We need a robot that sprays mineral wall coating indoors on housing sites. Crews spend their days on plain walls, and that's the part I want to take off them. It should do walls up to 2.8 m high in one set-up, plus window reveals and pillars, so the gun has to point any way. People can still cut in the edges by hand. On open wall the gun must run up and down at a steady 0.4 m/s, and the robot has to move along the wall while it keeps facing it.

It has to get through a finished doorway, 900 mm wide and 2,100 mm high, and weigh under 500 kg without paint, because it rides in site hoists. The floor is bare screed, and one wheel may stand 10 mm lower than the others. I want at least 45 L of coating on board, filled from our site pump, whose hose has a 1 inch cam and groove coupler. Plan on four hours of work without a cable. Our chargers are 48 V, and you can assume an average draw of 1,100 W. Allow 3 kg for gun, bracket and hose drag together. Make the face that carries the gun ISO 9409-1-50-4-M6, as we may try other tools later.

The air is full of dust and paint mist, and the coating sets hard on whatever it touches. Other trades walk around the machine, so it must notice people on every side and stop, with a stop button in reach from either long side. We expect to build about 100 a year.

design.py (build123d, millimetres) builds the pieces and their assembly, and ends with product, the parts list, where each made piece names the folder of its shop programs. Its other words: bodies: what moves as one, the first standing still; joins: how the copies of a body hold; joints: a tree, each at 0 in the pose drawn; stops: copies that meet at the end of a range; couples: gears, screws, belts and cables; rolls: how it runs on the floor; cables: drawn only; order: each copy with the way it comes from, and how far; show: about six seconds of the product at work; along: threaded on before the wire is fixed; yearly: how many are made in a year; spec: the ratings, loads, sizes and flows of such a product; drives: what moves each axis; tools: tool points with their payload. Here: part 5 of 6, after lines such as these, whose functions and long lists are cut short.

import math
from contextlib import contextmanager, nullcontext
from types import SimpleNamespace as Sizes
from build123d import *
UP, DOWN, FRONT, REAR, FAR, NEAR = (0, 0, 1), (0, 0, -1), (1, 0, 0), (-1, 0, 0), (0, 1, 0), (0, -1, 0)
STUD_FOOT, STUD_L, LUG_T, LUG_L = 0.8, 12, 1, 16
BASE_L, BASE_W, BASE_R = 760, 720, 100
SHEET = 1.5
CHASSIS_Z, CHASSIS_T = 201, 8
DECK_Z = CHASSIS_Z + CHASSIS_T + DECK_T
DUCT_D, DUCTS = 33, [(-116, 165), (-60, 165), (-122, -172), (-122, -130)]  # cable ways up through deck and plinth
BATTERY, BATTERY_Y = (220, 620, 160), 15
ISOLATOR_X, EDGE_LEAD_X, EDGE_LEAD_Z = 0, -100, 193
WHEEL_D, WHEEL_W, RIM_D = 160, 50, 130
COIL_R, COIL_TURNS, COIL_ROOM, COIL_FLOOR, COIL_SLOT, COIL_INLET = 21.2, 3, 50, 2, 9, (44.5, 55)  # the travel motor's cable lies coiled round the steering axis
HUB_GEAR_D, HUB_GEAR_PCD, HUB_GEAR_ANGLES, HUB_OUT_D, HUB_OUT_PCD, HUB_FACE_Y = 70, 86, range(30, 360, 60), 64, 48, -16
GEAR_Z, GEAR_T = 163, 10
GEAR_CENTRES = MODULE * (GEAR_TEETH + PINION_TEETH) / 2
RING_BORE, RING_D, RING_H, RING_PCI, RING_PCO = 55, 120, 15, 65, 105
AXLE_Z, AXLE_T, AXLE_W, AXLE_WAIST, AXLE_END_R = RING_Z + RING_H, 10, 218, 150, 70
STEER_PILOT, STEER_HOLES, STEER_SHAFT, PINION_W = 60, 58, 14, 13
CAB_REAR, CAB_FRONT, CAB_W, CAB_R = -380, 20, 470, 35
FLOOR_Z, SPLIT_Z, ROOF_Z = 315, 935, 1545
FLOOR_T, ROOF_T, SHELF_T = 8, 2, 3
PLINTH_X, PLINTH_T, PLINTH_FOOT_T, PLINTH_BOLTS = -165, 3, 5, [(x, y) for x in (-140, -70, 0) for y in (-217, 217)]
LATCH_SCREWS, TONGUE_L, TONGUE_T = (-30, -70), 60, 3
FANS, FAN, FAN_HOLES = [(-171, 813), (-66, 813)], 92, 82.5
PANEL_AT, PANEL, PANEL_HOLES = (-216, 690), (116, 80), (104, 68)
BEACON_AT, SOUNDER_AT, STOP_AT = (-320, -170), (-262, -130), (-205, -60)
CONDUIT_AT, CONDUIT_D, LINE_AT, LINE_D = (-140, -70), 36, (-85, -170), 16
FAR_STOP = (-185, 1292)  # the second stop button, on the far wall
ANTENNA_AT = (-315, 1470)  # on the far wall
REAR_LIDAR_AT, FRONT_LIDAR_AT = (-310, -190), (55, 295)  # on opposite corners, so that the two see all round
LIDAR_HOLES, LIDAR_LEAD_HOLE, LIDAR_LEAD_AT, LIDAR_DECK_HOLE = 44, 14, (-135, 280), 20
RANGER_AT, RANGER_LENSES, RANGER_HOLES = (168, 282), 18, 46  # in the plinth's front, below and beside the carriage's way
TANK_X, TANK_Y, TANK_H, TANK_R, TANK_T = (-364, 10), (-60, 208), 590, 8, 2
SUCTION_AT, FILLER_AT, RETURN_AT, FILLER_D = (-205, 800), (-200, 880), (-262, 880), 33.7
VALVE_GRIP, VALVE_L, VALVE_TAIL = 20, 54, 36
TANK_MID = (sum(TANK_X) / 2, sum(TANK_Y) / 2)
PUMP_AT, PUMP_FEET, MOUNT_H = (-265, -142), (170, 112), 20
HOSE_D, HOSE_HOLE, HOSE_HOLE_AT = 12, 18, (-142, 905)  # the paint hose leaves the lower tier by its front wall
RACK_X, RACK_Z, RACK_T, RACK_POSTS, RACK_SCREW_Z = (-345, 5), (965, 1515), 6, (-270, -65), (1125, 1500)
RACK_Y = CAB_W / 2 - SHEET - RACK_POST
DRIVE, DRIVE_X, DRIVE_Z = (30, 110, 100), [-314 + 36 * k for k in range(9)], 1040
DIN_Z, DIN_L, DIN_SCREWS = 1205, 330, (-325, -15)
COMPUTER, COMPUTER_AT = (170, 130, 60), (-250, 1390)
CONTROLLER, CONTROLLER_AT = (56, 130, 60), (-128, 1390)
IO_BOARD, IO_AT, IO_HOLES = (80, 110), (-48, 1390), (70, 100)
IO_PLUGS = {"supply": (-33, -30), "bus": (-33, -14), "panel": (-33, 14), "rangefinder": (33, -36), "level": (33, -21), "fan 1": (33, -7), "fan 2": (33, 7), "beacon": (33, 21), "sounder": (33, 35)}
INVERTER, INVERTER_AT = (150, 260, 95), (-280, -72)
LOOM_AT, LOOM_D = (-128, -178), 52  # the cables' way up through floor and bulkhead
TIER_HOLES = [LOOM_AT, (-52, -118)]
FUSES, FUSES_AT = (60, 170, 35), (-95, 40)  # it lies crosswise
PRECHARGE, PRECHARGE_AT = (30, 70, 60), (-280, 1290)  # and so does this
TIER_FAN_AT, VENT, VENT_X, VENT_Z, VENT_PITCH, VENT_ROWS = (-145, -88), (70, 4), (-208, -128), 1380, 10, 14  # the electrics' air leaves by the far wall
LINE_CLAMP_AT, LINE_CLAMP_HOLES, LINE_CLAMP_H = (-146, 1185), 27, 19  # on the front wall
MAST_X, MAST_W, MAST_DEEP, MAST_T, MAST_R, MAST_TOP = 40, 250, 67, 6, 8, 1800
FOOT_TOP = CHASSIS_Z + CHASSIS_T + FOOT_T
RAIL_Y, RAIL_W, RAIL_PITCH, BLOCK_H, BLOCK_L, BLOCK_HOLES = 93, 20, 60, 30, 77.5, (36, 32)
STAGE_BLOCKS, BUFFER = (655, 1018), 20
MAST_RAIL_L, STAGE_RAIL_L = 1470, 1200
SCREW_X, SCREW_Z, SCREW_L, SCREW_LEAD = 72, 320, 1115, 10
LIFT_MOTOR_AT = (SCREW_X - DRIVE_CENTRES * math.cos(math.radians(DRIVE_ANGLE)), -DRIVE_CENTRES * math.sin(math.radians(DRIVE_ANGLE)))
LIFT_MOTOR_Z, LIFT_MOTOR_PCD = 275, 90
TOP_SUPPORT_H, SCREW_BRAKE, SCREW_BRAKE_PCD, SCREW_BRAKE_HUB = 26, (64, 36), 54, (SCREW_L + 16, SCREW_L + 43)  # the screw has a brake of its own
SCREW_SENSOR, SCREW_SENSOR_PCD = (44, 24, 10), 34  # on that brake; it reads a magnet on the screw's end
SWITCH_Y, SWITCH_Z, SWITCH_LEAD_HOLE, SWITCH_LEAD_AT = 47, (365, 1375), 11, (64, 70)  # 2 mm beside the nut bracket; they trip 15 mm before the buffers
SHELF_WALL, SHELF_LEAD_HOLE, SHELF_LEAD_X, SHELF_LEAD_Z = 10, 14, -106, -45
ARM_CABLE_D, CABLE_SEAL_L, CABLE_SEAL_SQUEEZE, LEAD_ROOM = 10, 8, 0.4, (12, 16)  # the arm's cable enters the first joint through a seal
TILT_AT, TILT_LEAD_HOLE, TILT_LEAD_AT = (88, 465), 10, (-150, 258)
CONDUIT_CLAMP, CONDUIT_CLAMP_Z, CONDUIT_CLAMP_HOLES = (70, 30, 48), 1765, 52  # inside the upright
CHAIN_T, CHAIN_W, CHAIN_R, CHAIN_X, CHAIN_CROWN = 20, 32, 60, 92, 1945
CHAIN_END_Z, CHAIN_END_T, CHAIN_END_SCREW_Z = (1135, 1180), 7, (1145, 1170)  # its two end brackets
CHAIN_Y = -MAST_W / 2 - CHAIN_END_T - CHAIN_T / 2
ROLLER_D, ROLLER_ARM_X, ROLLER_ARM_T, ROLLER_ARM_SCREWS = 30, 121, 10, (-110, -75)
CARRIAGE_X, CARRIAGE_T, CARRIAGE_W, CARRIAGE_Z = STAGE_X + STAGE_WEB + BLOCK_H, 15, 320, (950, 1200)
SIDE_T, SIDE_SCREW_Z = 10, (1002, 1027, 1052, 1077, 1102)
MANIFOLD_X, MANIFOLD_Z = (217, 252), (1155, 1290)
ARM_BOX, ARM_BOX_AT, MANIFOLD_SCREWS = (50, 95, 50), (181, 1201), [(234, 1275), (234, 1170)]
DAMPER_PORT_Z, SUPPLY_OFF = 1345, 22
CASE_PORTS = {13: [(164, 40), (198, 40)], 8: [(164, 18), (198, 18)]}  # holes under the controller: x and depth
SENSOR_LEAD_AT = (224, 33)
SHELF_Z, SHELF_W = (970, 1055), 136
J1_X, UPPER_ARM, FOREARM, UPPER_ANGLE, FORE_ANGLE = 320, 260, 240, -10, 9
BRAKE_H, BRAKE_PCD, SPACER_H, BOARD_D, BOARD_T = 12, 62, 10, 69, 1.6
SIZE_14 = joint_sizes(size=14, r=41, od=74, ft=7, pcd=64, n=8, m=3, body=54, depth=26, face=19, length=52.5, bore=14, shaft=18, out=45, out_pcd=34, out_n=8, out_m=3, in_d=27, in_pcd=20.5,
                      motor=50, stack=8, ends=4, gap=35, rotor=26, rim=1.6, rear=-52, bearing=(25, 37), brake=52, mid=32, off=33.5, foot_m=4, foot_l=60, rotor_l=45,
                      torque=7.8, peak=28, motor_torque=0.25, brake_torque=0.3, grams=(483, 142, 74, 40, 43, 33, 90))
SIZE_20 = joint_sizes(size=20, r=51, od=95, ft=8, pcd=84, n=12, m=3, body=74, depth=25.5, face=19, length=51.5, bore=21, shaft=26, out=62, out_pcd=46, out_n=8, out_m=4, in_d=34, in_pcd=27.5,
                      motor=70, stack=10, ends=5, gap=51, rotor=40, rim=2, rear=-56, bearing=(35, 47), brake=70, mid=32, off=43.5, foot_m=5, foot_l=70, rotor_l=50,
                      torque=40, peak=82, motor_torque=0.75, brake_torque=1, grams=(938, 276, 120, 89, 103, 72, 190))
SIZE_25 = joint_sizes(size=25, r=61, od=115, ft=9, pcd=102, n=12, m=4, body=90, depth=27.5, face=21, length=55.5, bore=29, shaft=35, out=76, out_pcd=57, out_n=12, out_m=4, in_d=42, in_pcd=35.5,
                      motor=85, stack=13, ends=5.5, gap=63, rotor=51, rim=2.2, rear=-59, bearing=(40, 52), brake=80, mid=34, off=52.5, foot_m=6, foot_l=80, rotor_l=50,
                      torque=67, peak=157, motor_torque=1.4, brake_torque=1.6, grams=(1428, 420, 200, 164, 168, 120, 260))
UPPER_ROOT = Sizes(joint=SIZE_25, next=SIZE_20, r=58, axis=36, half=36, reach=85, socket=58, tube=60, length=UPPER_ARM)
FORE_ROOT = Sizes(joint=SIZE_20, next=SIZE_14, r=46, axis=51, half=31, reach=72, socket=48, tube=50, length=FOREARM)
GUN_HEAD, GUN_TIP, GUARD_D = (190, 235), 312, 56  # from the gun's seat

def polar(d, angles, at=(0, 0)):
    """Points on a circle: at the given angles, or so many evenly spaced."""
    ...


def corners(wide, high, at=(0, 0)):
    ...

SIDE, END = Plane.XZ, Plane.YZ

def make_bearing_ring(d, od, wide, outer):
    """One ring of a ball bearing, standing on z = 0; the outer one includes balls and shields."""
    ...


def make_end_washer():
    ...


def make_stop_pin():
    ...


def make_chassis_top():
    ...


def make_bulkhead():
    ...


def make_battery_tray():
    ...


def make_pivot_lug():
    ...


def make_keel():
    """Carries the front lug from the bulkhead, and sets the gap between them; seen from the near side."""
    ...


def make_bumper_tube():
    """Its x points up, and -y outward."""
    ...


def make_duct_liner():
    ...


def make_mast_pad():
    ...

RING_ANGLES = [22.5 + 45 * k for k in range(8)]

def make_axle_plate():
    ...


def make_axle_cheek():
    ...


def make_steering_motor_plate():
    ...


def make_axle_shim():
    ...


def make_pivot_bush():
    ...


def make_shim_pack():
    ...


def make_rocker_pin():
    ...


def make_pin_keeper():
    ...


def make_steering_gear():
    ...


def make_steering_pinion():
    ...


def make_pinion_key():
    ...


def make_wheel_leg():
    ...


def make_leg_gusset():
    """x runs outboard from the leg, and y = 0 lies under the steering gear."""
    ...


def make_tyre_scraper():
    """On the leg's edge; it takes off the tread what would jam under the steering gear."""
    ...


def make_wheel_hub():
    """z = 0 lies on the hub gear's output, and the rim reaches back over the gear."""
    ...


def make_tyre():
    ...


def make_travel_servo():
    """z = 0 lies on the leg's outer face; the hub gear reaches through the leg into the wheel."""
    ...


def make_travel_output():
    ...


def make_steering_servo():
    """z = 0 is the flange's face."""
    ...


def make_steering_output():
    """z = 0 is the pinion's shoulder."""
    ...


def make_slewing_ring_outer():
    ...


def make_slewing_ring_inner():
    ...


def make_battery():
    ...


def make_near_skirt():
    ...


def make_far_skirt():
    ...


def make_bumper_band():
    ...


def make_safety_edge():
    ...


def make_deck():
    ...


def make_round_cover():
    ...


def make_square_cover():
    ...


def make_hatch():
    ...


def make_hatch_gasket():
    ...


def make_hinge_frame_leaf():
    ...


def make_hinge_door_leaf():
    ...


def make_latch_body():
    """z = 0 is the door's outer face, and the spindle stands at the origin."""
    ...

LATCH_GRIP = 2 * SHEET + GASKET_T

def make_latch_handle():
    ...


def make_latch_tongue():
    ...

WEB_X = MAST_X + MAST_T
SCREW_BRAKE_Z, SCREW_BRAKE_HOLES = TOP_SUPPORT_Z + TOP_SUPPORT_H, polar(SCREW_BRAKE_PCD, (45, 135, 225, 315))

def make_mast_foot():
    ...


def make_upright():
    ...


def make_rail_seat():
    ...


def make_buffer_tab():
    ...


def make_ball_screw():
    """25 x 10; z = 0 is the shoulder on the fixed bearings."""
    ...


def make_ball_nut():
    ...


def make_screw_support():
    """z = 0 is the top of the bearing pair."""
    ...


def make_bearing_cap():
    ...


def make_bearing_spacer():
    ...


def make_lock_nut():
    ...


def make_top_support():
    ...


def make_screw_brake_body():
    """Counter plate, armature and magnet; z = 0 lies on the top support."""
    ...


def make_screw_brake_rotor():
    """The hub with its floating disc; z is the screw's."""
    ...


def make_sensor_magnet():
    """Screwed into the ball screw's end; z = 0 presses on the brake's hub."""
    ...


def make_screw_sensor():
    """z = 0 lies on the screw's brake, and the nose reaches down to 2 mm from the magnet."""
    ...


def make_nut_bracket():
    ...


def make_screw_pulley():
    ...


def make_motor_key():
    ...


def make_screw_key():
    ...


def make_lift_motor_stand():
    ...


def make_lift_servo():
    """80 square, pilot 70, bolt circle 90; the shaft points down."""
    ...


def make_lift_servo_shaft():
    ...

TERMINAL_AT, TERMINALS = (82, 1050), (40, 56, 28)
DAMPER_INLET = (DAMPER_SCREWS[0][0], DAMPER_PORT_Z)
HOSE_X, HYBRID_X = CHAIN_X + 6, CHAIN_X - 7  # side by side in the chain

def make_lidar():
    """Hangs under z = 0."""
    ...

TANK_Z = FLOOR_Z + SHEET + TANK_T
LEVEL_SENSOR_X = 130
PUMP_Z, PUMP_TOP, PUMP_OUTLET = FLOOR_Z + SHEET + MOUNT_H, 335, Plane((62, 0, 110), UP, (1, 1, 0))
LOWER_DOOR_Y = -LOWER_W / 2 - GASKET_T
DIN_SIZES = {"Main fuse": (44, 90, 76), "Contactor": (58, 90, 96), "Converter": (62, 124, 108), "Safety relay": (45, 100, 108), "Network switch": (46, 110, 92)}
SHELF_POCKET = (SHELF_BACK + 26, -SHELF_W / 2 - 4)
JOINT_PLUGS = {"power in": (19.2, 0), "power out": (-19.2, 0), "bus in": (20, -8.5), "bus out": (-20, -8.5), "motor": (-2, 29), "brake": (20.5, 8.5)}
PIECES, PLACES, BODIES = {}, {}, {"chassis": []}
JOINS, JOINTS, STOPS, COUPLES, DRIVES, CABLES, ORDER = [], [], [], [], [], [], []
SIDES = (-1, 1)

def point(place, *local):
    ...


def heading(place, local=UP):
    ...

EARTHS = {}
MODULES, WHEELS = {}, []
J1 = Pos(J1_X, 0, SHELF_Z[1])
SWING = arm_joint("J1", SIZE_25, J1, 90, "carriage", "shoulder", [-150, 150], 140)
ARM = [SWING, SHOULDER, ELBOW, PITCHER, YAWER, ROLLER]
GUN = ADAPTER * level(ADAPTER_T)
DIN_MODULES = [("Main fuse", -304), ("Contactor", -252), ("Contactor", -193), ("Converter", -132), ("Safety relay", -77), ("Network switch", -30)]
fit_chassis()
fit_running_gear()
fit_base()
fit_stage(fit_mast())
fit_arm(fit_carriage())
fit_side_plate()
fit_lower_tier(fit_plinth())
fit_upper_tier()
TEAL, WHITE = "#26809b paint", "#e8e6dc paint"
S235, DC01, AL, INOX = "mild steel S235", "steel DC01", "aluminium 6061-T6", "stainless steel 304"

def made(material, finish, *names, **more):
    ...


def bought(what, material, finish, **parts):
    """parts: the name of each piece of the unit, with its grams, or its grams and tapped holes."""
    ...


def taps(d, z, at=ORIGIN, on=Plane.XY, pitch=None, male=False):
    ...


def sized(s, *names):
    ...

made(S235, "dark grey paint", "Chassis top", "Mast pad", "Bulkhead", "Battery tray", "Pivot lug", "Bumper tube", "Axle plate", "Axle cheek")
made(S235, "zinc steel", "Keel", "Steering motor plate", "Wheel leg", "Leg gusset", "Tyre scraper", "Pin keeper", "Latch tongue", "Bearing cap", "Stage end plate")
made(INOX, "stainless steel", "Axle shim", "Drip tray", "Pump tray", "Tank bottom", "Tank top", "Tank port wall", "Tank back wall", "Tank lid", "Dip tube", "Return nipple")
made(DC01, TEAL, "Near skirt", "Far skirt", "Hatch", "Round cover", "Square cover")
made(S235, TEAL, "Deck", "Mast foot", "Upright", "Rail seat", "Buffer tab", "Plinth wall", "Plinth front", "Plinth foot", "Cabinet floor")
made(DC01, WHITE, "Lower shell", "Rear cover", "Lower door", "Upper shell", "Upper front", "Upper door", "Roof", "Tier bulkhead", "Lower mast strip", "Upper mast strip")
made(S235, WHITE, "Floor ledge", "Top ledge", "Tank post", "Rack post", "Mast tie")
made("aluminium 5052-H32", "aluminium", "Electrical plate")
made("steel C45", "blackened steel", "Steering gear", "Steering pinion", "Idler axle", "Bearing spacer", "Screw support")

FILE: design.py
made("hardened shaft steel", "ground steel", "Rocker pin")
made("aluminium 6063-T6", TEAL, "Stage")
made("aluminium 6063-T6", "aluminium", "Stage strip")
made(AL, "aluminium", "Wheel hub", "Idler", "Top support", "Nut bracket", "Lift motor stand", "Stage shoe", "Belt anchor", "Belt clamp block", "Anchor clamp plate", "Carriage clamp plate", "Carriage plate", "Gun adapter", "Tool flange", "Wrist flange", "Shoulder flange")
made(AL, WHITE, "Side plate")
made(AL, "#1c1c1e paint", "Arm shelf", "Roller arm", "Chain post")
made(AL, "#8b8d90 anodised aluminium", "Shoulder housing", "Elbow housing", "Wrist housing", "Upper arm root", "Forearm root", "Upper arm tube", "Forearm tube", "Upper arm flange", "Forearm flange")
made("aluminium 5052-H32", "#8b8d90 anodised aluminium", "Upper arm cover", "Forearm cover")
made("PA12", "black plastic", "Side box", "Damper hood", "Fan grille", "Belt guard")
made("PA12", WHITE, "Controller case")
made("rubber EPDM", "black rubber", "Bumper band", "Tank pad", "Lid gasket")
made("foam", "black rubber", "Hatch gasket", "Lower door gasket", "Upper door gasket")
made("fabric", "#8d8f92 fabric", "Upper sleeve near", "Upper sleeve far", "Fore sleeve near", "Fore sleeve far", "Wrist sleeve", "Gun sleeve near", "Gun sleeve far")
made("FR4", "green", "Joint board", "IO board")

for s in (SIZE_14, SIZE_20, SIZE_25):
    made("steel C45", "blackened steel", *sized(s, "Rotor shaft"))
    made(AL, "#8b8d90 anodised aluminium", *sized(s, "End plate"))
    made(INOX, "stainless steel", *sized(s, "Cable tube"))
    made("PA12", "#8b8d90 plastic", *sized(s, "Joint cap"))
    part = lambda *names, given: dict(zip(sized(s, *names), given))
    reducer = s.grams[0], (s.grams[1], taps(s.out_m, (s.face, s.face - 1.5 * s.out_m), polar(s.out_pcd, s.out_n))), (s.grams[2], taps(3, (s.input, s.input + 4.5), polar(s.in_pcd, 6)))
    bought(f"strain wave reducer, hollow unit {s.size}, 100 to 1, {s.torque} N m, bore {s.bore}", "steel", "steel", **part("Reducer housing", "Reducer output", "Reducer input", given=reducer))
    motor = f"frameless servo motor {s.motor} x {s.stack}, 48 V, bore {s.rotor}, {s.motor_torque} N m"
    bought(motor, "steel", "steel", **part("Stator", "Rotor", given=(s.grams[3], s.grams[5])))
    bought(motor, "copper", "copper", **part("Windings", given=[s.grams[4]]))
    bought(f"flat spring-applied brake {s.brake_torque} N m, 24 V, with counter plate and splined hub, bore {s.bearing[0]}", "steel", "blackened steel", **part("Brake body", "Brake disc", "Brake hub", given=(s.grams[6] - 30, 12, 18)))
    bought(f"two-pole magnetic encoder ring on hub, track 48, bore {s.bore}", "aluminium", "dark grey plastic", **part("Motor encoder ring", given=[18]))
    bought(f"V-ring lip seal {s.body}, NBR", "rubber NBR", "black rubber", **part("Lip seal", given=[round(s.body / 14)]))
    PIECES[f"Cap O-ring {s.size}"] = {"bought": f"ORING {2 * s.r - 6.7:g}x1.5"}
for size in ("6001", "6004", "6805"):
    PIECES.update({f"Bearing {size} {side} ring": {"bought": f"BEARING {size}"} for side in ("inner", "outer")})
bought("thin section bearing 35 x 47 x 7, radial, 3.2 kN", "bearing steel", "ground steel", Bearing_6807_inner_ring=12, Bearing_6807_outer_ring=17)
bought("thin section bearing 40 x 52 x 7, radial, 3.4 kN", "bearing steel", "ground steel", Bearing_6808_inner_ring=13, Bearing_6808_outer_ring=20)
bought("angular contact ball bearing 7004 2RS, 20 x 42 x 12, greased and sealed, for pairing", "bearing steel", "ground steel", Bearing_7004_inner_ring=24, Bearing_7004_outer_ring=44)
bought("nonius magnetic encoder ring on hub, 32 pole pairs, 34 across, bore 12", "aluminium", "dark grey plastic", Output_encoder_ring=6)
bought("flanged plain bush 12 x 14 x 2.4, nylon", "PA6", "white plastic", Tube_bush=0.1)
PIECES.update({"Stop pin": {"bought": "ISO2338 8x20"}, "Tool dowel": {"bought": "ISO2338 6x12"}})
bought("large or penny washer ISO7093 M5, 15 x 1.2, zinc steel", "steel", "zinc steel", End_washer=1.4)
bought("parallel key DIN6885 A 5 x 5 x 10, steel C45", "steel C45", "steel", Pinion_key=2)
bought("parallel key DIN6885 A 6 x 6 x 20, steel C45", "steel C45", "steel", Motor_key=5.3)
bought("parallel key DIN6885 A 5 x 5 x 18, steel C45", "steel C45", "steel", Screw_key=3)
stud_thread = taps(5, (STUD_FOOT, STUD_L), male=True)
bought("weld stud ISO13918 PT M5 x 12, coppered steel", "steel", "copper", Earth_stud=(2, stud_thread))
bought("weld stud ISO13918 PT M5 x 12, stainless A2", INOX, "stainless steel", Lid_stud=(2, stud_thread))
bought("crimp ring lug M5 for 4 mm2", "copper", "steel", Earth_lug=2)
bought("sealing washer 3 x 6 x 0.5, nylon", "PA6", "white plastic", Sealing_washer=0.01)
bought("cam and groove adapter 1 inch with weld end and sealed dust cap, stainless", INOX, "stainless steel", Filler_adapter=190, Filler_cap=300)
bought("spacer sleeve 6 x 3.2 x 10, aluminium", "aluminium", "aluminium", Board_spacer=0.6)
bought("flanged bush 16 x 20 x 10, bronze", "phosphor bronze", "bronze", Pivot_bush=12)
bought("shim rings DIN988 16 x 22, pack of 0.2, 0.5 and 1, steel", "steel", "steel", Shim_pack=2.5)
bought("rubber buffer mount 20 x 20 M6, two tapped holes", "rubber NR", "black rubber", Rubber_buffer=(16, taps(6, (0, 7)), taps(6, (BUFFER, BUFFER - 7))))
bought("cast polyurethane tyre 160 x 50 for bonding, bore 130, 300 kg", "polyurethane", "#3a3a3a plastic", Tyre=420)
bought("wheel servo motor 48 V 300 W with brake, encoder and planetary hub gear 40 to 1, 20 N m", "steel", "black paint", Travel_servo=2600, Travel_output=(300, taps(6, (0, 8), polar(HUB_OUT_PCD, 6))))
bought("servo motor 48 V 100 W with absolute encoder and planetary gearbox 25 to 1, 7.5 N m", "steel", "black paint", Steering_servo=1400, Steering_output=(90, taps(5, (PINION_W - 0.5, PINION_W - 12))))
bought("bolted crossed roller bearing 55 x 120 x 15, static 29.5 kN, sealed", "bearing steel", "ground steel", Slewing_ring_inner=350, Slewing_ring_outer=(650, taps(5, (RING_H, 0), polar(RING_PCO, RING_ANGLES))))
bought("lithium iron phosphate battery 48 V 100 Ah, 200 A peak, with protection board, thermistor, isolator and charging socket", "steel", "dark grey paint", Battery=48000)
bought("safety edge 25 x 22, EPDM, dual channel, switches within 4, overtravel 14", "rubber EPDM", "black rubber", Safety_edge=520)
bought("surface hinge 40 x 40, zinc, with a stop at 110 degrees", "zinc", "#d8d8d4 paint", Hinge_frame_leaf=34, Hinge_door_leaf=22)
bought("weld-on bullet hinge 8 x 50, 12 kg a pair", "mild steel S235", WHITE, Barrel_hinge_pin=10, Barrel_hinge_socket=7)
bought("quarter-turn lever latch 108 x 30 with detents", "zinc", "satin chrome", Latch_body=(95, taps(4, (0, 5.5), [(0, y) for y in LATCH_SCREWS])), Latch_handle=(45, taps(5, (0.3 - LATCH_GRIP - TONGUE_T, 2))))
block_taps = taps(5, (BLOCK_H, BLOCK_H - 6), corners(*BLOCK_HOLES))
bought(f"profile rail and carriage 20, standard, {MAST_RAIL_L} long, 17.8 kN", "steel", "ground steel", Mast_rail=3250, Mast_rail_block=(300, block_taps))
bought(f"profile rail and carriage 20, standard, {STAGE_RAIL_L} long, 17.8 kN", "steel", "ground steel", Stage_rail=2650, Stage_rail_block=(300, block_taps))
bought(f"ball screw and nut 25 x 10, thread {SCREW_L} long, 29 kN", "steel", "ground steel", Ball_screw=(4130, taps(20, (-53, -26), pitch=1, male=True), taps(5, (SCREW_BRAKE_HUB[1] - 0.5, SCREW_BRAKE_HUB[1] - 12.5))), Ball_nut=572)
bought("precision lock nut M20 x 1, 32 x 10, with locking screw", "steel", "blackened steel", Lock_nut=(30, taps(20, (0, 10), pitch=1)))
bought("spring-applied brake 3.2 N m, 24 V, bore 14 with keyway, 64 x 36, tapped for an encoder", "steel", "blackened steel", Screw_brake_body=(560, taps(3, (SCREW_BRAKE[1], SCREW_BRAKE[1] - 7), polar(SCREW_SENSOR_PCD, 2))), Screw_brake_rotor=90)
bought("on-axis magnetic encoder 5 V, immune to stray fields, 44 x 24", "aluminium", "black paint", Screw_sensor=25)
bought("encoder magnet on a bronze screw M5 x 10", "phosphor bronze", "bronze", Sensor_magnet=(9, taps(5, (-10, 0), male=True)))
hub_taps = lambda hole: taps(4, (15.5, hole / 2), [(0, 24)], END) + taps(4, (-15.5, -hole / 2), [(0, 24)], END)
bought("timing pulley round-tooth 5 mm, 22 teeth, for 15 mm belt, bore 19 with keyway", "steel", "blackened steel", Motor_pulley=(110, hub_taps(19)))
bought("timing pulley round-tooth 5 mm, 44 teeth, for 15 mm belt, bore 17 with keyway", "aluminium", "aluminium", Screw_pulley=(200, hub_taps(17)))
bought("timing belt round-tooth 5 mm, 15 wide, endless, 500 long, 100 teeth", "rubber CR", "black rubber", Drive_belt=28)
bought("timing belt AT5, 16 wide, steel cord, open, 2400 long, 1260 N", "TPU", "black rubber", Lifting_belt=130)
bought("servo motor 48 V 750 W, 2.4 N m, 3000 rpm, with brake and multi-turn encoder", "steel", "black paint", Lift_servo=3450, Lift_servo_shaft=145)
bought("inductive limit switch 24 V, 36 x 22 x 12, range 4 on all metals", "PA6", "yellow plastic", Limit_switch=30)
bought("laser rangefinder 24 V 2 W, 0.1 to 8 m", "ABS", "black plastic", Wall_rangefinder=(110, taps(4, (0, -8), polar(RANGER_HOLES, 2))))
bought("two-axis tilt sensor 24 V 1 W, CAN", "PBT", "black plastic", Tilt_sensor=90)
bought("depth camera 24 V 3 W", "aluminium", "black paint", Wall_camera=90)
bought("safety lidar 24 V 5 W, 270 degrees, 25 m, two OSSD outputs and Ethernet", "PC", "black plastic", Lidar=(280, taps(4, (0, -9), corners(LIDAR_HOLES, LIDAR_HOLES))))
bought("clamp block for conduit 36, two M6", "PP", "black plastic", Conduit_clamp=60)
bought("end bracket for energy chain 20 x 32, with strain relief", "PA6", "black plastic", Chain_bracket=18)
roller = "flanged guide roller 30 x 34 on a stud M8, with sealed bearings"
bought(roller, "steel", "blackened steel", Chain_roller_stud=(55, taps(8, (-ROLLER_ARM_T, 0), male=True)))
bought(roller, "PA6", "black plastic", Chain_roller=30)
valve = "angle ball valve with strainer, press end 18, hose tail 19, stainless"
bought(valve, INOX, "stainless steel", Suction_valve=330)
bought(valve, "aluminium", "red paint", Valve_handle=20)
bought("distribution block 48 V 30 A with Ethernet coupler", "PA6", "grey plastic", Terminal_block=90)
bought("arm controller 48 V 10 W, CAN and Ethernet, with brake chopper", "aluminium", "aluminium", Arm_controller=380)
bought("solenoid driver 24 V 3 A with pressure and flow input", "aluminium", WHITE, Gun_driver=420)
bought("pulsation damper 0.2 L, 250 bar, with pressure and flow sensor", INOX, "stainless steel", Pulsation_damper=1300)
bought("electric airless spray gun 24 V 20 W, 250 bar, with inlet swivel, extension, reversible tip 0.48 and guard", INOX, "black paint", Spray_gun=1570)
bought("airless piston pump 230 V 1500 W, 2.5 L/min, 227 bar, with electronic pressure control on CAN, relief valve 240 bar, filter, prime valve and thermal cut-out", "steel", "blue paint", Pump=19400)
bought("pump control panel 24 V 2 W with display", "ABS", "black plastic", Pump_panel=160)
bought("fan 92 square, 24 V 4 W, 87 m3/h", "PBT", "black plastic", Fan=95)
bought("filter mat G3, 72 x 72 x 4", "felt", "black fabric", Filter_mat=1)
bought("sine inverter 48 V to 230 V, 3 kW, with fuse and 30 mA residual current breaker", "aluminium", "aluminium", Inverter=5200)
bought("servo drive 48 V, 20 A, 60 A peak, CAN, safe torque off, brake output, two encoder inputs", "aluminium", "dark grey paint", Servo_drive=480)
bought("industrial computer 24 V 40 W, fanless, dual-band Wi-Fi", "aluminium", "black paint", Computer=1700)
bought("motion controller 24 V 6 W, CAN and Ethernet", "aluminium", "dark grey paint", Motion_controller=450)
bought("top hat rail 35 x 7.5, 330 long", "steel", "zinc steel", DIN_rail=110)
bought("fuse switch 100 A, 80 V DC", "PA6", "light grey plastic", Main_fuse=320)
bought("precharge unit 48 V, resistor 2.2 ohm 50 W, with 30 A relay, voltage check and time-out", "aluminium", "aluminium", Precharge_unit=160)
bought("fuse block 58 V 100 A with return bar, twelve ways: 30 A, five of 15 A, 10 A, five of 5 A", "PA6", "black plastic", Fuse_block=420)
bought("DC contactor 48 V 100 A, coil 24 V", "PA6", "dark grey plastic", Contactor=650)
bought("DC converter 48 V to 24 V, 240 W", "aluminium", "aluminium", Converter=700)
bought("configurable safety relay 24 V, six dual-channel inputs, four outputs", "PA6", "yellow plastic", Safety_relay=300)
bought("network switch 24 V 4 W, 8 ports", "steel", "dark grey paint", Network_switch=380)
panel_thread = taps(22, (-13, -0.5), pitch=1.5, male=True)
bought("ultrasonic level sensor 24 V 1 W, 22 mm stem", "PP", "grey plastic", Level_sensor=(45, panel_thread))
bought("LED beacon 24 V 2 W, amber, 22 mm stem", "PC", "#ff9a1e plastic", Beacon=(60, panel_thread))
bought("sounder 24 V 1 W, 22 mm stem", "ABS", "#6b2a14 plastic", Sounder=(35, panel_thread))
bought("puck antenna, dual-band Wi-Fi, 22 mm stem, with lead", "ABS", "black plastic", Antenna=(40, panel_thread))
button = "emergency stop switch 22 mm, low head 40 mm, twist release, 2 NC"
bought(button, "PA6", "black plastic", Stop_button_body=(28, panel_thread))
bought(button, "PA6", "red plastic", Stop_button_head=14)
bought("panel nut M22 x 1.5", "PA6", "black plastic", Panel_nut=(2, taps(22, (0, 6), pitch=1.5)))
bought("rubber grommet for hole 44, bore 37", "rubber EPDM", "black rubber", Conduit_grommet=9)
bought("rubber grommet for hole 24, bore 17", "rubber EPDM", "black rubber", Line_grommet=5)
bought("rubber grommet for hole 59, bore 52", "rubber EPDM", "black rubber", Tier_grommet=11)
bought("rubber sleeve grommet for hole 55, panel 8, collar 25", "rubber EPDM", "black rubber", Floor_grommet=22)
for name, hole, panel in (("Lidar", LIDAR_LEAD_HOLE, PLINTH_T), ("Switch", SWITCH_LEAD_HOLE, MAST_T), ("Shelf", SHELF_LEAD_HOLE, SHELF_WALL), ("Tilt", TILT_LEAD_HOLE, PLINTH_T), ("Hose", HOSE_HOLE, SHEET), ("Large case", max(CASE_PORTS), 3), ("Small case", min(CASE_PORTS), 3)):
    bought(f"rubber grommet for hole {hole}, panel {panel}", "rubber EPDM", "black rubber", **{f"{name} grommet": round(hole / 10)})
bought("sealing grommet for hole 14, 8 long, for cable 10, IP67", "rubber EPDM", "black rubber", Cable_seal=1.2)
bought("rubber edge liner for hole 33, 8 long", "rubber EPDM", "black rubber", Duct_liner=1)
bought("insulating liner for hole 10, bore 9, 7 long, nylon", "PA6", "white plastic", Lead_liner=0.1)
bought("cable clamp block for 16, two M4", "PP", "black plastic", Line_clamp=12)
bought("webbing strap 25 x 1300 with cam buckle", "fabric", "black fabric", Tank_strap=70)
bought("cable tie 2.5 x 100", "PA6", "black plastic", Gun_cuff_strap=0.3)
bought("hook-and-loop strap 7 x 200", "fabric", "black fabric", Arm_cuff_strap=2)
for name in ("Drive belt", "Lifting belt"):
    PIECES[name]["flexible"] = True

# ================================================================ cables and hoses
# Each is drawn as one line from end to end: its plugs, hose clips, swivel nuts and ties are not drawn
def cable(d, *way, bend=None, finish="black rubber"):
    """way: corner points, each on the body last named. A corner is rounded with its fourth number, with bend, or with three diameters."""
    body, corner_points, radii = "chassis", [], []
    for item in way:
        if isinstance(item, str):
            body = item
        else:
            corner_points.append((body, Vector(*item[:3])))
            radii.append(item[3] if len(item) > 3 else bend or 3.3 * d)
    runs = [b - a for (_, a), (_, b) in zip(corner_points, corner_points[1:])]
    wanted = [0, *(r * math.tan(math.radians(u.get_angle(v)) / 2) for r, u, v in zip(radii[1:], runs, runs[1:])), 0]
    share = [min(1, 0.98 * run.length / (a + b or 1)) for run, a, b in zip(runs, wanted, wanted[1:])]
    through = []
    for k, (body, at) in enumerate(corner_points):
        cut = wanted[k] * min(share[max(k - 1, 0) : k + 1])
        for run, side in [(runs[j], side) for j, side in ((k - 1, -1), (k, 1)) if 0 <= j < len(runs)][: 2 if cut > 0.3 else 1]:
            along = run.normalized()
            through.append([body, [round(v, 2) for v in at + along * side * cut], [round(v, 4) for v in along]])
    CABLES.append({"d": d, "finish": finish, "through": through})


def coil(place, r, start, sweep, z):
    """The corner points of a helix about the place's z, from the angle start; a negative sweep runs clockwise."""
    count = math.ceil(abs(sweep) / 90)
    turn = sweep / count
    around = polar(2 * r / math.cos(math.radians(turn / 2)), [start + (k + 0.5) * turn for k in range(count)])
    return [(*point(place, x, y, z[0] + (z[1] - z[0]) * k / (count - 1)), r) for k, (x, y) in enumerate(around)]


def beside(way, dx=0, dy=0, dz=0):
    return [at if isinstance(at, str) else (at[0] + dx, at[1] + dy, at[2] + dz, *at[3:]) for at in way]


def on_rack(x, z, deep):
    return x, RACK_Y - RACK_T - deep, z


def drive_terminal(k, z=0):
    return on_rack(DRIVE_X[k] - 6, DRIVE_Z + z, DRIVE[2] + 8)


def din_terminal(k, across, up):
    (name, x), (wide, high, deep) = DIN_MODULES[k], DIN_SIZES[DIN_MODULES[k][0]]
    return on_rack(x + across * wide / 4, DIN_Z + up * (high / 2 - 9), deep - 22)


def box_terminal(size, at, z=0):
    return on_rack(at[0] + 9 - size[0] / 2, at[1] + z, size[2] + 8)


FEED, DRIVE_WAYS, ARM_WAY, GUN_WAY, CONVERTER_WAY = 0, 2, 11, 12, 13


def fuse_terminal(way, rise=45):
    """The last two points of a cable that comes down to the fuse block."""
    x, y, z = FUSES_AT[0] + 8 * (way - 7), FUSES_AT[1] - 9 + FUSES[0] / 2, SPLIT_Z + SHELF_T + FUSES[2] + 8
    return (x, y, z + rise), (x, y, z)


def precharge_terminal(along):
    return on_rack(PRECHARGE_AT[0] + along, PRECHARGE_AT[1] - 9 + PRECHARGE[0] / 2, PRECHARGE[2] + 8)


def io_terminal(name):
    return on_rack(IO_AT[0] + IO_PLUGS[name][0], IO_AT[1] + IO_PLUGS[name][1], SPACER_H + BOARD_T + 9)


def into(terminal, y=60):
    """The last two points of a cable that meets the electrical plate squarely."""
    return (terminal[0], y, terminal[2]), terminal


def jumper(d, a, b, y=70, **more):
    cable(d, *into(a, y)[::-1], *into(b, y), **more)


FUSE, CONTACTOR_1, CONTACTOR_2, CONVERTER, SAFETY, SWITCH = range(6)
POLES = ("red rubber", "black rubber")
lanes = iter([(LOOM_AT[0] + 9 * i, LOOM_AT[1] + 9 * k, 1066 + 5 * k) for k in range(2, -3, -1) for i in range(-2, 3) if abs(i * k) < 4])


def up_the_loom(z, terminal):
    """From the height z in the plinth, up the cabinet's near side and across to a terminal."""
    x, y, top = next(lanes)
    return (x, y, z), (x, y, top), *into(terminal, 40)


def through_plinth(duct, across, z):
    """Up through a duct in the deck, and along the plinth's rear wall if it is a far one."""
    x, y = duct[0] + across[0], duct[1] + across[1]
    return [(x, y, z), (-140 + across[0], 60, z), (-140 + across[0], -120, z)] if y > 0 else [(x, y, DECK_Z + 18)]

def lay_base_cables():
    over_battery = CHASSIS_Z - 6
    for k, (name, module) in enumerate(MODULES.items()):
        ax, ay, _ = point(module.place)
        end, side = math.copysign(1, ax), math.copysign(1, ay)
        local = lambda x, y, z: point(module.place, -end * side * x, y, z)
        duct = DUCTS[2] if side < 0 else DUCTS[1] if end > 0 else DUCTS[0]
        # Steering winds the coil up or lets it out by an eighth; the cable itself is not twisted.
        low, high, leaves = GEAR_Z + COIL_FLOOR + 3.5, AXLE_Z + AXLE_T / 2, RING_PCO / 2
        turns = coil(module.place, COIL_R, 0, -360 * COIL_TURNS - math.degrees(math.asin(COIL_R / leaves)), (low, high))
        plug = [point(module.place, COIL_R, 60, WHEEL_D / 2 + 43), (*point(module.place, COIL_R, 60, low), 18.5)]
        travel = [module.fork, *plug, *turns[:6], module.axle, *turns[6:], local(0, -leaves, high), local(0, -74, high), local(0, -94, 182), local(45, -130, 182), local(45, -205, 182), local(45, -205, 112)]
        steering = [module.axle, local(0, -GEAR_CENTRES - 38, 64), local(0, -205, 64), local(45, -205, 98)]
        for n, (start, z) in enumerate(((travel, 112), (steering, 98))):
            lane, across = end * (118.5 + 6.5 * n), (3.5 - 3.5 * n, (7 * n - 3.5) if end > 0 else -side * 10 + 14 * side * n)
            if duct == DUCTS[0]:
                across = (-3 - 3 * n, across[1])
            y, rise = duct[1] + across[1], 252 + 7 * (2 * (end > 0) + n)
            crossing = [(lane, y, over_battery), (duct[0] + across[0], y, over_battery)] if end > 0 else [(duct[0] + across[0], y, z + 30)]
            cable(6, *start, "chassis", (end * 160, side * 78, z), (lane, side * 118, z), *([(lane, y, z)] if end > 0 else []), *crossing,
                  *through_plinth(duct, across, rise), *up_the_loom(rise + 25, drive_terminal(2 * k + n, 22)))
    plug_y = BATTERY_Y - BATTERY[1] / 2 - 16
    for n, colour in enumerate(POLES):
        x, z, y = -48 + 16 * n, 68 + 12 * n, DUCTS[3][1] + 5 - 10 * n
        cable(9, (x, plug_y, z), (x, -342, z), (-119.5, -342, z), (-119.5, y, z), (-119.5, y, 235), *up_the_loom(288, din_terminal(FUSE, 2 * n - 1, -1)), finish=colour)
    edge_y, z = BASE_W / 2 + 1, EDGE_LEAD_Z
    cable(4, (EDGE_LEAD_X, -edge_y, z), (EDGE_LEAD_X, -320, z), (-114, -166, z), (-114, -166, 235), *up_the_loom(280, din_terminal(SAFETY, -1, -1)))
    cable(4, (-EDGE_LEAD_X, edge_y, z), (-EDGE_LEAD_X, 335, z), (-64, 174, z), *through_plinth(DUCTS[1], (-4, 9), 244), *up_the_loom(270, din_terminal(SAFETY, 1, -1)))
    for n, (front, rear, colour) in enumerate(((din_terminal(SAFETY, -0.4, -1), din_terminal(SAFETY, 0.4, -1), "yellow rubber"), (din_terminal(SWITCH, -1, -1), din_terminal(SWITCH, 0, -1), "green rubber"))):
        x, y, across = FRONT_LIDAR_AT[0], FRONT_LIDAR_AT[1] + 4 - 8 * n, (2 * n - 8, 2 - 7 * n)
        cable(5, (x, y, DECK_Z), (x, y, z), (DUCTS[1][0] + across[0], DUCTS[1][1] + across[1], z), *through_plinth(DUCTS[1], across, 232 + 6 * n), *up_the_loom(262, front), finish=colour)
        y, height = LIDAR_LEAD_AT[0] + 2.6 * (2 * n - 1), LIDAR_LEAD_AT[1]
        cable(5, (REAR_LIDAR_AT[0] + 30, y - 40, height), (-262 - 2 * n, y - 40, height), (-195 - 2 * n, y, height), (-140, y, height), *up_the_loom(height, rear), finish=colour)
    x, y, hole_z = WEB_X + 13, SWITCH_LEAD_AT[0], FOOT_TOP + SWITCH_LEAD_AT[1]
    switch = [(WEB_X + 6, SWITCH_Y + 6, SWITCH_Z[0] - down) for down in (18, 26)]
    cable(3, *switch, (x, y, SWITCH_Z[0] - 50), (x, y, hole_z), (30, y, hole_z), (30, y, 250), (-112, y, 250), (-112, -120, 250), *up_the_loom(270, drive_terminal(8, 31)))
    y, height = TILT_LEAD_AT
    cable(4, (TILT_AT[0] + 4, -MAST_W / 2 - 12, TILT_AT[1] - 35), (TILT_AT[0] + 4, -MAST_W / 2 - 12, height), (45, y, height), (8, y, height), (-5, -192, height), (-95, -192, height), *up_the_loom(275, box_terminal(CONTROLLER, CONTROLLER_AT, 40)))
    y, height = RANGER_AT
    cable(4, (CAB_FRONT - PLINTH_T - 40, y, height), (-45, y, height), (-122, 100, height), (-122, -120, height), *up_the_loom(height, io_terminal("rangefinder")))


def lay_cabinet_cables():
    hole, (x, y) = TIER_HOLES[1], LIFT_MOTOR_AT
    rising = lambda dx, dy, low, top: [(hole[0] + dx, hole[1] + dy, low), (hole[0] + dx, hole[1] + dy, top)]
    cable(10, (x, y, LIFT_MOTOR_Z + 172), (x, y, 560), *rising(14, 0, 700, 1062), *into(drive_terminal(8, 22), 40))
    inverter = lambda dy: (INVERTER_AT[0] + 9 - INVERTER[0] / 2, INVERTER_AT[1] + dy, SPLIT_Z + SHELF_T + INVERTER[2] + 8)
    over = lambda dy: (*inverter(dy)[:2], 1080)
    pump = lambda dx, z: (PUMP_AT[0] + dx, PUMP_AT[1] + 10, z)
    cable(8, pump(55, PUMP_Z + PUMP_TOP), pump(55, 715), (-130, -90, 740), *rising(4, 16, 800, 1080), over(-80), inverter(-80))
    cable(4, pump(40, PUMP_Z + PUMP_TOP), pump(40, 725), (-135, -86, 750), *rising(-6, 19, 810, 1110), *into(box_terminal(CONTROLLER, CONTROLLER_AT, 15), 45), finish="grey rubber")
    for n, colour in enumerate(POLES):
        switched = din_terminal(CONTACTOR_2, 2 * n - 1, 1)
        cable(8, *into(switched, 75)[::-1], (-230, 50 - 12 * n, 1110), (*over(60 - 20 * n)[:2], 1110), inverter(60 - 20 * n), finish=colour)
        cable(8, *into(switched, 60)[::-1], *fuse_terminal(FEED + n, 120), finish=colour)
        jumper(8, din_terminal(FUSE, 2 * n - 1, 1), din_terminal(CONTACTOR_1, 2 * n - 1, 1), 95 - 14 * n, finish=colour)
        jumper(8, din_terminal(CONTACTOR_1, 2 * n - 1, -1), din_terminal(CONTACTOR_2, 2 * n - 1, -1), 95 - 14 * n, finish=colour)
    for along, to in ((-18, din_terminal(FUSE, 0, 1)), (0, din_terminal(CONTACTOR_2, 0.4, 1)), (18, din_terminal(SAFETY, -1.4, 1))):
        jumper(4, precharge_terminal(along), to, 94 - along / 3)
    for k in range(9):
        supply = drive_terminal(k, -25)
        above, way = fuse_terminal(DRIVE_WAYS + k)
        behind = [(supply[0], 76, supply[2] + 7 * (k % 3))] if k < 4 else []
        cable(10 if k == 8 else 6, way, (*above[:2], supply[2] + 7 * (k % 3) * (k < 4)), *behind, supply, finish="orange rubber")
    for d, terminal, way in ((5, din_terminal(FUSE, 0, 1), CONVERTER_WAY + 1), (5, din_terminal(CONVERTER, -1, 1), CONVERTER_WAY), (4, din_terminal(SAFETY, 1.5, -1), GUN_WAY)):
        cable(d, *into(terminal, 61)[::-1], *fuse_terminal(way, 150))
    earth = lambda *way: cable(3.5, *way, finish="green rubber")
    earth(inverter(84), (*inverter(84)[:2], 1065), (*EARTHS[0][1][:2], 1065), *EARTHS[0][::-1])
    earth("upper door", *EARTHS["upper door"], (-50, -212, 1078), "chassis", (-112, -212, 1035), (*EARTHS[1][1][:2], 980), *EARTHS[1][::-1])  # with a loop for the door's swing
    earth("lower door", *EARTHS["lower door"], (-14, -210, 625), "chassis", (-6, -160, 585), *rising(-6, -16, 700, 985), (*EARTHS[2][1][:2], 985), *EARTHS[2][::-1])
    earth(*EARTHS["floor"], (*EARTHS["floor"][1][:2], 560), *rising(-2, -8, 700, 975), (*EARTHS[3][1][:2], 975), *EARTHS[3][::-1])
    fan = (TIER_FAN_AT[0] + FAN / 2, TIER_FAN_AT[1] + 8, SPLIT_Z + SHELF_T + 12)
    cable(3, fan, (fan[0] + 14, *fan[1:]), (fan[0] + 14, fan[1], 1100), *into(io_terminal("fan 2"), 45))
    for k in range(8):
        jumper(4, drive_terminal(k, 2 - 8 * (k % 2)), drive_terminal(k + 1, 2 - 8 * (k % 2)), 82, finish="grey rubber")
    jumper(4, din_terminal(SAFETY, -1.5, -1), drive_terminal(8, 2), 76, finish="yellow rubber")
    jumper(4, din_terminal(SAFETY, -1, 1), din_terminal(CONTACTOR_2, 0, 1), 88)
    jumper(4, din_terminal(SAFETY, 0, 1), din_terminal(CONTACTOR_1, 0, 1), 58)
    for n, to in enumerate((box_terminal(COMPUTER, COMPUTER_AT, -35), box_terminal(CONTROLLER, CONTROLLER_AT, -35), io_terminal("supply"), din_terminal(SAFETY, 1, 1), din_terminal(SWITCH, -1, 1))):
        jumper(4, din_terminal(CONVERTER, 0.3 * n, 1), to, 92 - 5 * n)
    for n, to in enumerate((box_terminal(COMPUTER, COMPUTER_AT, -15), box_terminal(CONTROLLER, CONTROLLER_AT, -15))):
        jumper(5, din_terminal(SWITCH, n, 1), to, 64 - 6 * n, finish="green rubber")
    jumper(4, box_terminal(CONTROLLER, CONTROLLER_AT, 5), io_terminal("bus"), 110)
    jumper(4, box_terminal(CONTROLLER, CONTROLLER_AT, 25), drive_terminal(0, -6), 50)
    (x, z), gap, socket = ANTENNA_AT, RACK_Y + 11, on_rack(0, COMPUTER_AT[1] + COMPUTER[1] / 2, 30)
    cable(3, (x, gap, z + 11), (x, gap, RACK_Z[1] + 11), (x, socket[1], RACK_Z[1] + 11), (x, *socket[1:]))
    sensor = (TANK_MID[0] + LEVEL_SENSOR_X, TANK_MID[1] - 16, TANK_Z + TANK_H + TANK_T + 6)
    cable(4, sensor, (sensor[0], -72, sensor[2]), (sensor[0], -72, 870), *rising(-4, 9, 870, 1090), *into(io_terminal("level"), 45))
    door_y = LOWER_DOOR_Y + 25
    for n, (x, z) in enumerate([(x + 41, z - 41) for x, z in FANS] + [(PANEL_AT[0] + 30, PANEL_AT[1])]):
        loop = [(x, door_y - (n == 2), z), (x, -199, z), (x + 10, -205, z - 40), (-10, -205, 630 - 5 * n), "chassis", (0, -150, 560 - 5 * n)]
        cable(3, "lower door", *loop, *rising(14 - 4 * n, -12 - 3 * n, 700, 1096 + 4 * n), *into(io_terminal(("fan 1", "fan 2", "panel")[n]), 45))
    for n, at in enumerate((BEACON_AT, SOUNDER_AT)):
        cable(3, (*at, ROOF_Z - 30), (*at, 1500 - 4 * n), (-260, 20, 1500 - 4 * n), *into(io_terminal(("beacon", "sounder")[n]), 45))
    cable(4, (*STOP_AT, ROOF_Z - 47), (*STOP_AT, 1470), *into(din_terminal(SAFETY, -0.5, 1), 45))
    jumper(4, (FAR_STOP[0], CAB_W / 2 - 47, FAR_STOP[1]), din_terminal(SAFETY, 0.5, 1), 40)


SIDE_Y = -CARRIAGE_W / 2 - SIDE_T
SHEATH_END = SHELF_POCKET[1] + CABLE_SEAL_L + 1  # the arm's cable keeps its sheath until it is past the seal


def in_chain(x):
    """From the upright's bracket over the roller to the carriage's bracket."""
    outer, top = CHAIN_Y - 2 * CHAIN_R, CHAIN_END_Z[1]
    return [(x, CHAIN_Y, top), "stage", (x, CHAIN_Y, CHAIN_CROWN, CHAIN_R), (x, outer, CHAIN_CROWN, CHAIN_R), "carriage", (x, outer, top)]


def lay_paint_lines():
    """The paint stays out of the upper tier: its hose leaves by the front wall, and rides in the energy chain."""
    pump = Pos(*PUMP_AT, PUMP_Z)
    nipple = lambda out: (RETURN_AT[0], TANK_Y[0] - out, RETURN_AT[1])
    tail, inlet, down = (SUCTION_AT[0] + VALVE_TAIL, PUMP_AT[1], SUCTION_AT[1]), point(pump, 96, 0, 36), -108
    cable(19, tail, (down, *tail[1:]), (down, *inlet[1:]), inlet, finish="clear")
    cable(10, point(pump, 32, -44, 90), point(pump, -10, -44, 90), (-295, -203, 490), (-295, -203, 660), (RETURN_AT[0], -150, 760), nipple(75), nipple(22), finish="clear")
    outlet, (y, z), outer = pump * PUMP_OUTLET.location, HOSE_HOLE_AT, CHAIN_Y - 2 * CHAIN_R
    x, behind, under = DAMPER_INLET[0], SIDE_Y + SIDE_T + 46, CARRIAGE_Z[0] - 18
    cable(HOSE_D, point(outlet, 0, 0, 40), point(outlet, 0, 0, 89), (-75, y - 10, z), (0, y, z), (HOSE_X, y, z), *in_chain(HOSE_X), (HOSE_X, outer, under), (x, behind, under), (x, behind, DAMPER_PORT_Z), (x, SIDE_Y + SIDE_T + 2, DAMPER_PORT_Z), bend=50)
    for side in SIDES:
        cable(CHAIN_T, *in_chain(CHAIN_X + side * (CHAIN_W - CHAIN_T) / 2), finish="black plastic")
    # The whip hose has a service loop for the shoulder and one for the wrist, and ends in the gun's swivel; the gun's lead is tied along it.
    port, inlet = (DAMPER_INLET[0] + 38, SIDE_Y - 33, DAMPER_PORT_Z), GUN * Pos(0, 0, GUN_HEAD[0] + 26)
    shoulder, wrist = coil(Pos(350, port[1] - 50, 0), 50, 90, -360, (1150, 1120)), coil(Pos(860, -20, 0), 50, -90, 360, (1072, 1046))
    whip = [*shoulder[:2], "upper arm", *shoulder[2:], (370, port[1], 1120), (470, -120, 1075), "forearm", (575, -96, 1032), (770, -72, 1072), *wrist[:2], "gun", *wrist[2:], (900, -70, 1046), (975, 20, 1100)]
    cable(HOSE_D, "carriage", port, (290, *port[1:]), (290, port[1], 1150), *whip, point(inlet, -72, 0, -54), point(inlet, -32, 0, -24), bend=55)
    cable(4, "carriage", (MANIFOLD_X[1], port[1], 1250), (282, port[1], 1250, 20), (282, port[1], 1142), *beside(whip, dz=-8), point(inlet, -72, -11, -54), point(inlet, -20, -11, -15), bend=55)


def lay_mast_lines():
    # The thick conduit is a fixed arch from the roof into the upright's head; it carries the leads of the screw's brake and sensor and of the upper limit switch.
    x, crown = WEB_X + CONDUIT_CLAMP[2] / 2, CONDUIT_CLAMP_Z + CONDUIT_CLAMP[1] / 2 + 110
    arch = [(x, 0, CONDUIT_CLAMP_Z - 20), (x, 0, crown, 110), (*CONDUIT_AT, crown, 110), (*CONDUIT_AT, ROOF_Z - 15)]
    cable(CONDUIT_D, *arch)
    switch, between = [(WEB_X + 6, SWITCH_Y + 6, SWITCH_Z[1] + up) for up in (18, 26)], (WEB_X + 4, 73.5)
    from_switch, from_brake = [*switch, (*between, 1425), (*between, 1520), (WEB_X + 12, 30, 1600)], [(SCREW_X, -24, SCREW_BRAKE_Z + SCREW_BRAKE[1] + up) for up in (0, 60)]
    from_sensor = [(SCREW_X, 0, SCREW_BRAKE_Z + SCREW_BRAKE[1] + SCREW_SENSOR[2] + up) for up in (0, 60)]
    for d, start, dy, z in ((3, from_switch, 5, 36), (4, from_brake, -5, 12), (3, from_sensor, 0, -14)):
        cable(d, *start, (x, dy, 1700), *beside(arch, dy=dy), (CONDUIT_AT[0], CONDUIT_AT[1] + dy, 1400), *into(drive_terminal(8, z), 30))
    # The thin one is fixed too. Its cable (48 V, 24 V and Ethernet) goes on into the energy chain.
    (y, z), x, turn = LINE_CLAMP_AT, CAB_FRONT + LINE_CLAMP_H / 2, CHAIN_END_Z[0] - 40
    arch = [(*LINE_AT, ROOF_Z - 15), (*LINE_AT, ROOF_Z + 68, 56), (x, y, ROOF_Z + 68, 56), (x, y, z - 20)]
    cable(LINE_D, *arch)
    above, feed = fuse_terminal(ARM_WAY, 180)
    socket = (HYBRID_X, SIDE_Y - TERMINALS[2], TERMINAL_AT[1] + 10)
    cable(9, feed, above, (*LINE_AT, 1420), *arch, (x, y, turn), (HYBRID_X, CHAIN_Y, turn), *in_chain(HYBRID_X), (HYBRID_X, CHAIN_Y - 2 * CHAIN_R, socket[2]), socket)
    cable(5, *into(din_terminal(SWITCH, 1, -1), 52)[::-1], (feed[0], 52, 1100), (feed[0], 56, 1040), finish="green rubber")  # its Ethernet tail
    (supply, arm), (camera, link) = ([lambda z, x=x, deep=deep: (x, SIDE_Y - deep, z) for x, deep in ports] for ports in CASE_PORTS.values())
    socket_z, leaves = ARM_BOX_AT[1] - ARM_BOX[1] / 2, (CHAIN_X, SIDE_Y - SUPPLY_OFF)
    cable(9, "carriage", (*leaves, TERMINAL_AT[1] - TERMINALS[1] / 2), (*leaves, 958), supply(958), supply(socket_z))
    in_pocket = point(J1, SHELF_LEAD_X, 0, SHELF_LEAD_Z)
    cable(ARM_CABLE_D, "carriage", arm(socket_z), arm(in_pocket[2]), (in_pocket[0], -130, in_pocket[2]), in_pocket, point(J1, SHEATH_END, 0, SHELF_LEAD_Z))
    nose_x = J1_X + SHELF_W / 2 + 17
    cable(5, "carriage", (nose_x, -31, 990), (nose_x, -76, 990), (262, -76, 990), (245, *camera(1045)[1:]), camera(1045), camera(socket_z))
    driver = lambda z: (MANIFOLD_X[0] + 9, *link(z)[1:])
    cable(4, "carriage", link(socket_z), link(1085), driver(1085), driver(MANIFOLD_Z[0]))
    x, y = SENSOR_LEAD_AT[0], SIDE_Y - SENSOR_LEAD_AT[1]
    cable(3, "carriage", (x - 5, y, 1325), (x, y, 1314), (x, y, MANIFOLD_Z[1]))


def joint_plug(joint, name, along=0):
    x, y = JOINT_PLUGS[name]
    return point(joint.place, -x - along * (name == "motor"), y + along * (name != "motor"), joint.s.plate - 30.5)


def lay_arm_cables():
    """Two power cores of 1.5 mm2 in thin-wall ETFE and a CAN pair run from board to board through the hollow joints."""
    # The last board's outgoing sockets take a blank and the bus's 120 ohm plug; these are not drawn
    for d, across, pole, pair, colour in ((2.5, 2.75, -1.75, "power", POLES[0]), (2.5, -2.75, 1.75, "power", POLES[1]), (3, 0, 0, "bus", "grey rubber")):
        def to_board(joint, y, z):
            x = 7.6 - joint.s.r
            return [point(joint.place, x, y, w) for w in (z, joint.s.plate - 30.5)] + [joint_plug(joint, f"{pair} in", pole)]

        def from_board(joint, top):
            inside, out = lambda z: point(joint.place, 0, across, joint.s.plate - z), lambda z: point(joint.out, 0, across, z)
            return [joint.on, joint_plug(joint, f"{pair} out", pole), inside(30.5), inside(10), joint.link, out(-10), out(top)]

        cable(d, "carriage", point(J1, SHEATH_END, across, SHELF_LEAD_Z), *to_board(SWING, across, SHELF_LEAD_Z), finish=colour)
        for joint, following, link in zip(ARM, ARM[1:], (None, UPPER_ROOT, FORE_ROOT, None, None)):
            side = math.copysign(1, Vector(heading(joint.out, FAR)).dot(Vector(heading(following.place, FAR))))
            cable(d, *from_board(joint, link.axis if link else 4), *to_board(following, across * side, -following.s.mid), finish=colour, bend=9.3)
    for joint in ARM:
        s, at = joint.s, lambda x, y, z: point(joint.place, x, y, z)
        lead, low, outside = 10.9 - s.r, s.plate - 30.5, -s.brake / 2 - 5
        for k in (-1, 0, 1):  # a core for each phase: 0.75 mm2, and 0.34 in the wrist
            y, d = 1.8 * k, 1.3 if s.size == 14 else 1.7
            cable(d, joint.on, at(s.rim - s.motor / 2, y, s.rear + 5), at(lead, y, s.rear + 5), at(lead, y, low), at(-16 - 1.3 * k, 19 + 1.3 * k, low), joint_plug(joint, "motor", 3.5 * k), finish="blue rubber")
        cable(1.4, joint.on, at(-s.brake / 2, 4, s.plate - 8), at(outside, 4, s.plate - 8), at(outside, 4, low), joint_plug(joint, "brake"), finish="white rubber")


lay_base_cables()
lay_cabinet_cables()
lay_paint_lines()
lay_mast_lines()
lay_arm_cables()

if __name__ == "__main__":
    assembly = Compound(children=[
        *[place * piece for piece in [make_chassis_top()] for place in PLACES["Chassis top"]],  # Chassis top
        *[place * piece for piece in [make_mast_pad()] for place in PLACES["Mast pad"]],  # Mast pad
        *[place * piece for piece in [make_bulkhead()] for place in PLACES["Bulkhead"]],  # Bulkhead
        *[place * piece for piece in [make_battery_tray()] for place in PLACES["Battery tray"]],  # Battery tray
        *[place * piece for piece in [make_pivot_lug()] for place in PLACES["Pivot lug"]],  # Pivot lug
        *[place * piece for piece in [make_bumper_tube()] for place in PLACES["Bumper tube"]],  # Bumper tube
        *[place * piece for piece in [make_duct_liner()] for place in PLACES["Duct liner"]],  # Duct liner
        *[place * piece for piece in [make_axle_plate()] for place in PLACES["Axle plate"]],  # Axle plate
        *[place * piece for piece in [make_axle_cheek()] for place in PLACES["Axle cheek"]],  # Axle cheek
        *[place * piece for piece in [make_pivot_bush()] for place in PLACES["Pivot bush"]],  # Pivot bush
        *[place * piece for piece in [make_stop_pin()] for place in PLACES["Stop pin"]],  # Stop pin
        *[place * piece for piece in [make_wheel_leg()] for place in PLACES["Wheel leg"]],  # Wheel leg
        *[place * piece for piece in [make_leg_gusset()] for place in PLACES["Leg gusset"]],  # Leg gusset
        *[place * piece for piece in [make_travel_servo()] for place in PLACES["Travel servo"]],  # Travel servo
        *[place * piece for piece in [make_travel_output()] for place in PLACES["Travel output"]],  # Travel output
        *[place * piece for piece in [make_wheel_hub()] for place in PLACES["Wheel hub"]],  # Wheel hub
        *[place * piece for piece in [make_tyre()] for place in PLACES["Tyre"]],  # Tyre
        *[place * piece for piece in [make_tyre_scraper()] for place in PLACES["Tyre scraper"]],  # Tyre scraper
        *[place * piece for piece in [make_steering_gear()] for place in PLACES["Steering gear"]],  # Steering gear
        *[place * piece for piece in [make_slewing_ring_inner()] for place in PLACES["Slewing ring inner"]],  # Slewing ring inner
        *[place * piece for piece in [make_slewing_ring_outer()] for place in PLACES["Slewing ring outer"]],  # Slewing ring outer
        *[place * piece for piece in [make_steering_motor_plate()] for place in PLACES["Steering motor plate"]],  # Steering motor plate
        *[place * piece for piece in [make_steering_servo()] for place in PLACES["Steering servo"]],  # Steering servo
        *[place * piece for piece in [make_steering_output()] for place in PLACES["Steering output"]],  # Steering output
        *[place * piece for piece in [make_pinion_key()] for place in PLACES["Pinion key"]],  # Pinion key
        *[place * piece for piece in [make_steering_pinion()] for place in PLACES["Steering pinion"]],  # Steering pinion
        *[place * piece for piece in [make_end_washer()] for place in PLACES["End washer"]],  # End washer
        *[place * piece for piece in [make_keel()] for place in PLACES["Keel"]],  # Keel
        *[place * piece for piece in [make_shim_pack()] for place in PLACES["Shim pack"]],  # Shim pack
        *[place * piece for piece in [make_rocker_pin()] for place in PLACES["Rocker pin"]],  # Rocker pin
        *[place * piece for piece in [make_pin_keeper()] for place in PLACES["Pin keeper"]],  # Pin keeper
        *[place * piece for piece in [make_axle_shim()] for place in PLACES["Axle shim"]],  # Axle shim
        *[place * piece for piece in [make_battery()] for place in PLACES["Battery"]],  # Battery
        *[place * piece for piece in [make_near_skirt()] for place in PLACES["Near skirt"]],  # Near skirt
        *[place * piece for piece in [make_hatch()] for place in PLACES["Hatch"]],  # Hatch
        *[place * piece for piece in [make_hatch_gasket()] for place in PLACES["Hatch gasket"]],  # Hatch gasket
        *[place * piece for piece in [make_latch_body()] for place in PLACES["Latch body"]],  # Latch body
        *[place * piece for piece in [make_latch_handle()] for place in PLACES["Latch handle"]],  # Latch handle
        *[place * piece for piece in [make_latch_tongue()] for place in PLACES["Latch tongue"]],  # Latch tongue
        *[place * piece for piece in [make_hinge_frame_leaf()] for place in PLACES["Hinge frame leaf"]],  # Hinge frame leaf
        *[place * piece for piece in [make_hinge_door_leaf()] for place in PLACES["Hinge door leaf"]],  # Hinge door leaf
        *[place * piece for piece in [make_bumper_band()] for place in PLACES["Bumper band"]],  # Bumper band
        *[place * piece for piece in [make_safety_edge()] for place in PLACES["Safety edge"]],  # Safety edge
        *[place * piece for piece in [make_far_skirt()] for place in PLACES["Far skirt"]],  # Far skirt
        *[place * piece for piece in [make_deck()] for place in PLACES["Deck"]],  # Deck
        *[place * piece for piece in [make_lidar()] for place in PLACES["Lidar"]],  # Lidar
        *[place * piece for piece in [make_round_cover()] for place in PLACES["Round cover"]],  # Round cover
        *[place * piece for piece in [make_square_cover()] for place in PLACES["Square cover"]],  # Square cover
        *[place * piece for piece in [make_mast_foot()] for place in PLACES["Mast foot"]],  # Mast foot
        *[place * piece for piece in [make_upright()] for place in PLACES["Upright"]],  # Upright
        *[place * piece for piece in [make_rail_seat()] for place in PLACES["Rail seat"]],  # Rail seat
        *[place * piece for piece in [make_buffer_tab()] for place in PLACES["Buffer tab"]],  # Buffer tab
        *[place * piece for piece in [make_ball_screw()] for place in PLACES["Ball screw"]],  # Ball screw
        *[place * piece for piece in [make_ball_nut()] for place in PLACES["Ball nut"]],  # Ball nut
        *[place * piece for piece in [make_nut_bracket()] for place in PLACES["Nut bracket"]],  # Nut bracket
        *[place * piece for piece in [make_bearing_cap()] for place in PLACES["Bearing cap"]],  # Bearing cap
        *[place * piece for piece in [make_bearing_ring(20, 42, 12, False)] for place in PLACES["Bearing 7004 inner ring"]],  # Bearing 7004 inner ring
        *[place * piece for piece in [make_bearing_ring(20, 42, 12, True)] for place in PLACES["Bearing 7004 outer ring"]],  # Bearing 7004 outer ring
        *[place * piece for piece in [make_screw_support()] for place in PLACES["Screw support"]],  # Screw support
        *[place * piece for piece in [make_bearing_spacer()] for place in PLACES["Bearing spacer"]],  # Bearing spacer
        *[place * piece for piece in [make_lock_nut()] for place in PLACES["Lock nut"]],  # Lock nut
        *[place * piece for piece in [make_screw_key()] for place in PLACES["Screw key"]],  # Screw key
        *[place * piece for piece in [make_screw_pulley()] for place in PLACES["Screw pulley"]],  # Screw pulley
        *[place * piece for piece in [make_top_support()] for place in PLACES["Top support"]],  # Top support
        *[place * piece for piece in [make_bearing_ring(20, 42, 12, False)] for place in PLACES["Bearing 6004 inner ring"]],  # Bearing 6004 inner ring
        *[place * piece for piece in [make_bearing_ring(20, 42, 12, True)] for place in PLACES["Bearing 6004 outer ring"]],  # Bearing 6004 outer ring
        *[place * piece for piece in [make_screw_brake_body()] for place in PLACES["Screw brake body"]],  # Screw brake body
        *[place * piece for piece in [make_screw_brake_rotor()] for place in PLACES["Screw brake rotor"]],  # Screw brake rotor
        *[place * piece for piece in [make_sensor_magnet()] for place in PLACES["Sensor magnet"]],  # Sensor magnet
        *[place * piece for piece in [make_screw_sensor()] for place in PLACES["Screw sensor"]],  # Screw sensor
        *[place * piece for piece in [make_lift_motor_stand()] for place in PLACES["Lift motor stand"]],  # Lift motor stand
        *[place * piece for piece in [make_lift_servo()] for place in PLACES["Lift servo"]],  # Lift servo
        *[place * piece for piece in [make_lift_servo_shaft()] for place in PLACES["Lift servo shaft"]],  # Lift servo shaft
        *[place * piece for piece in [make_motor_key()] for place in PLACES["Motor key"]],  # Motor key
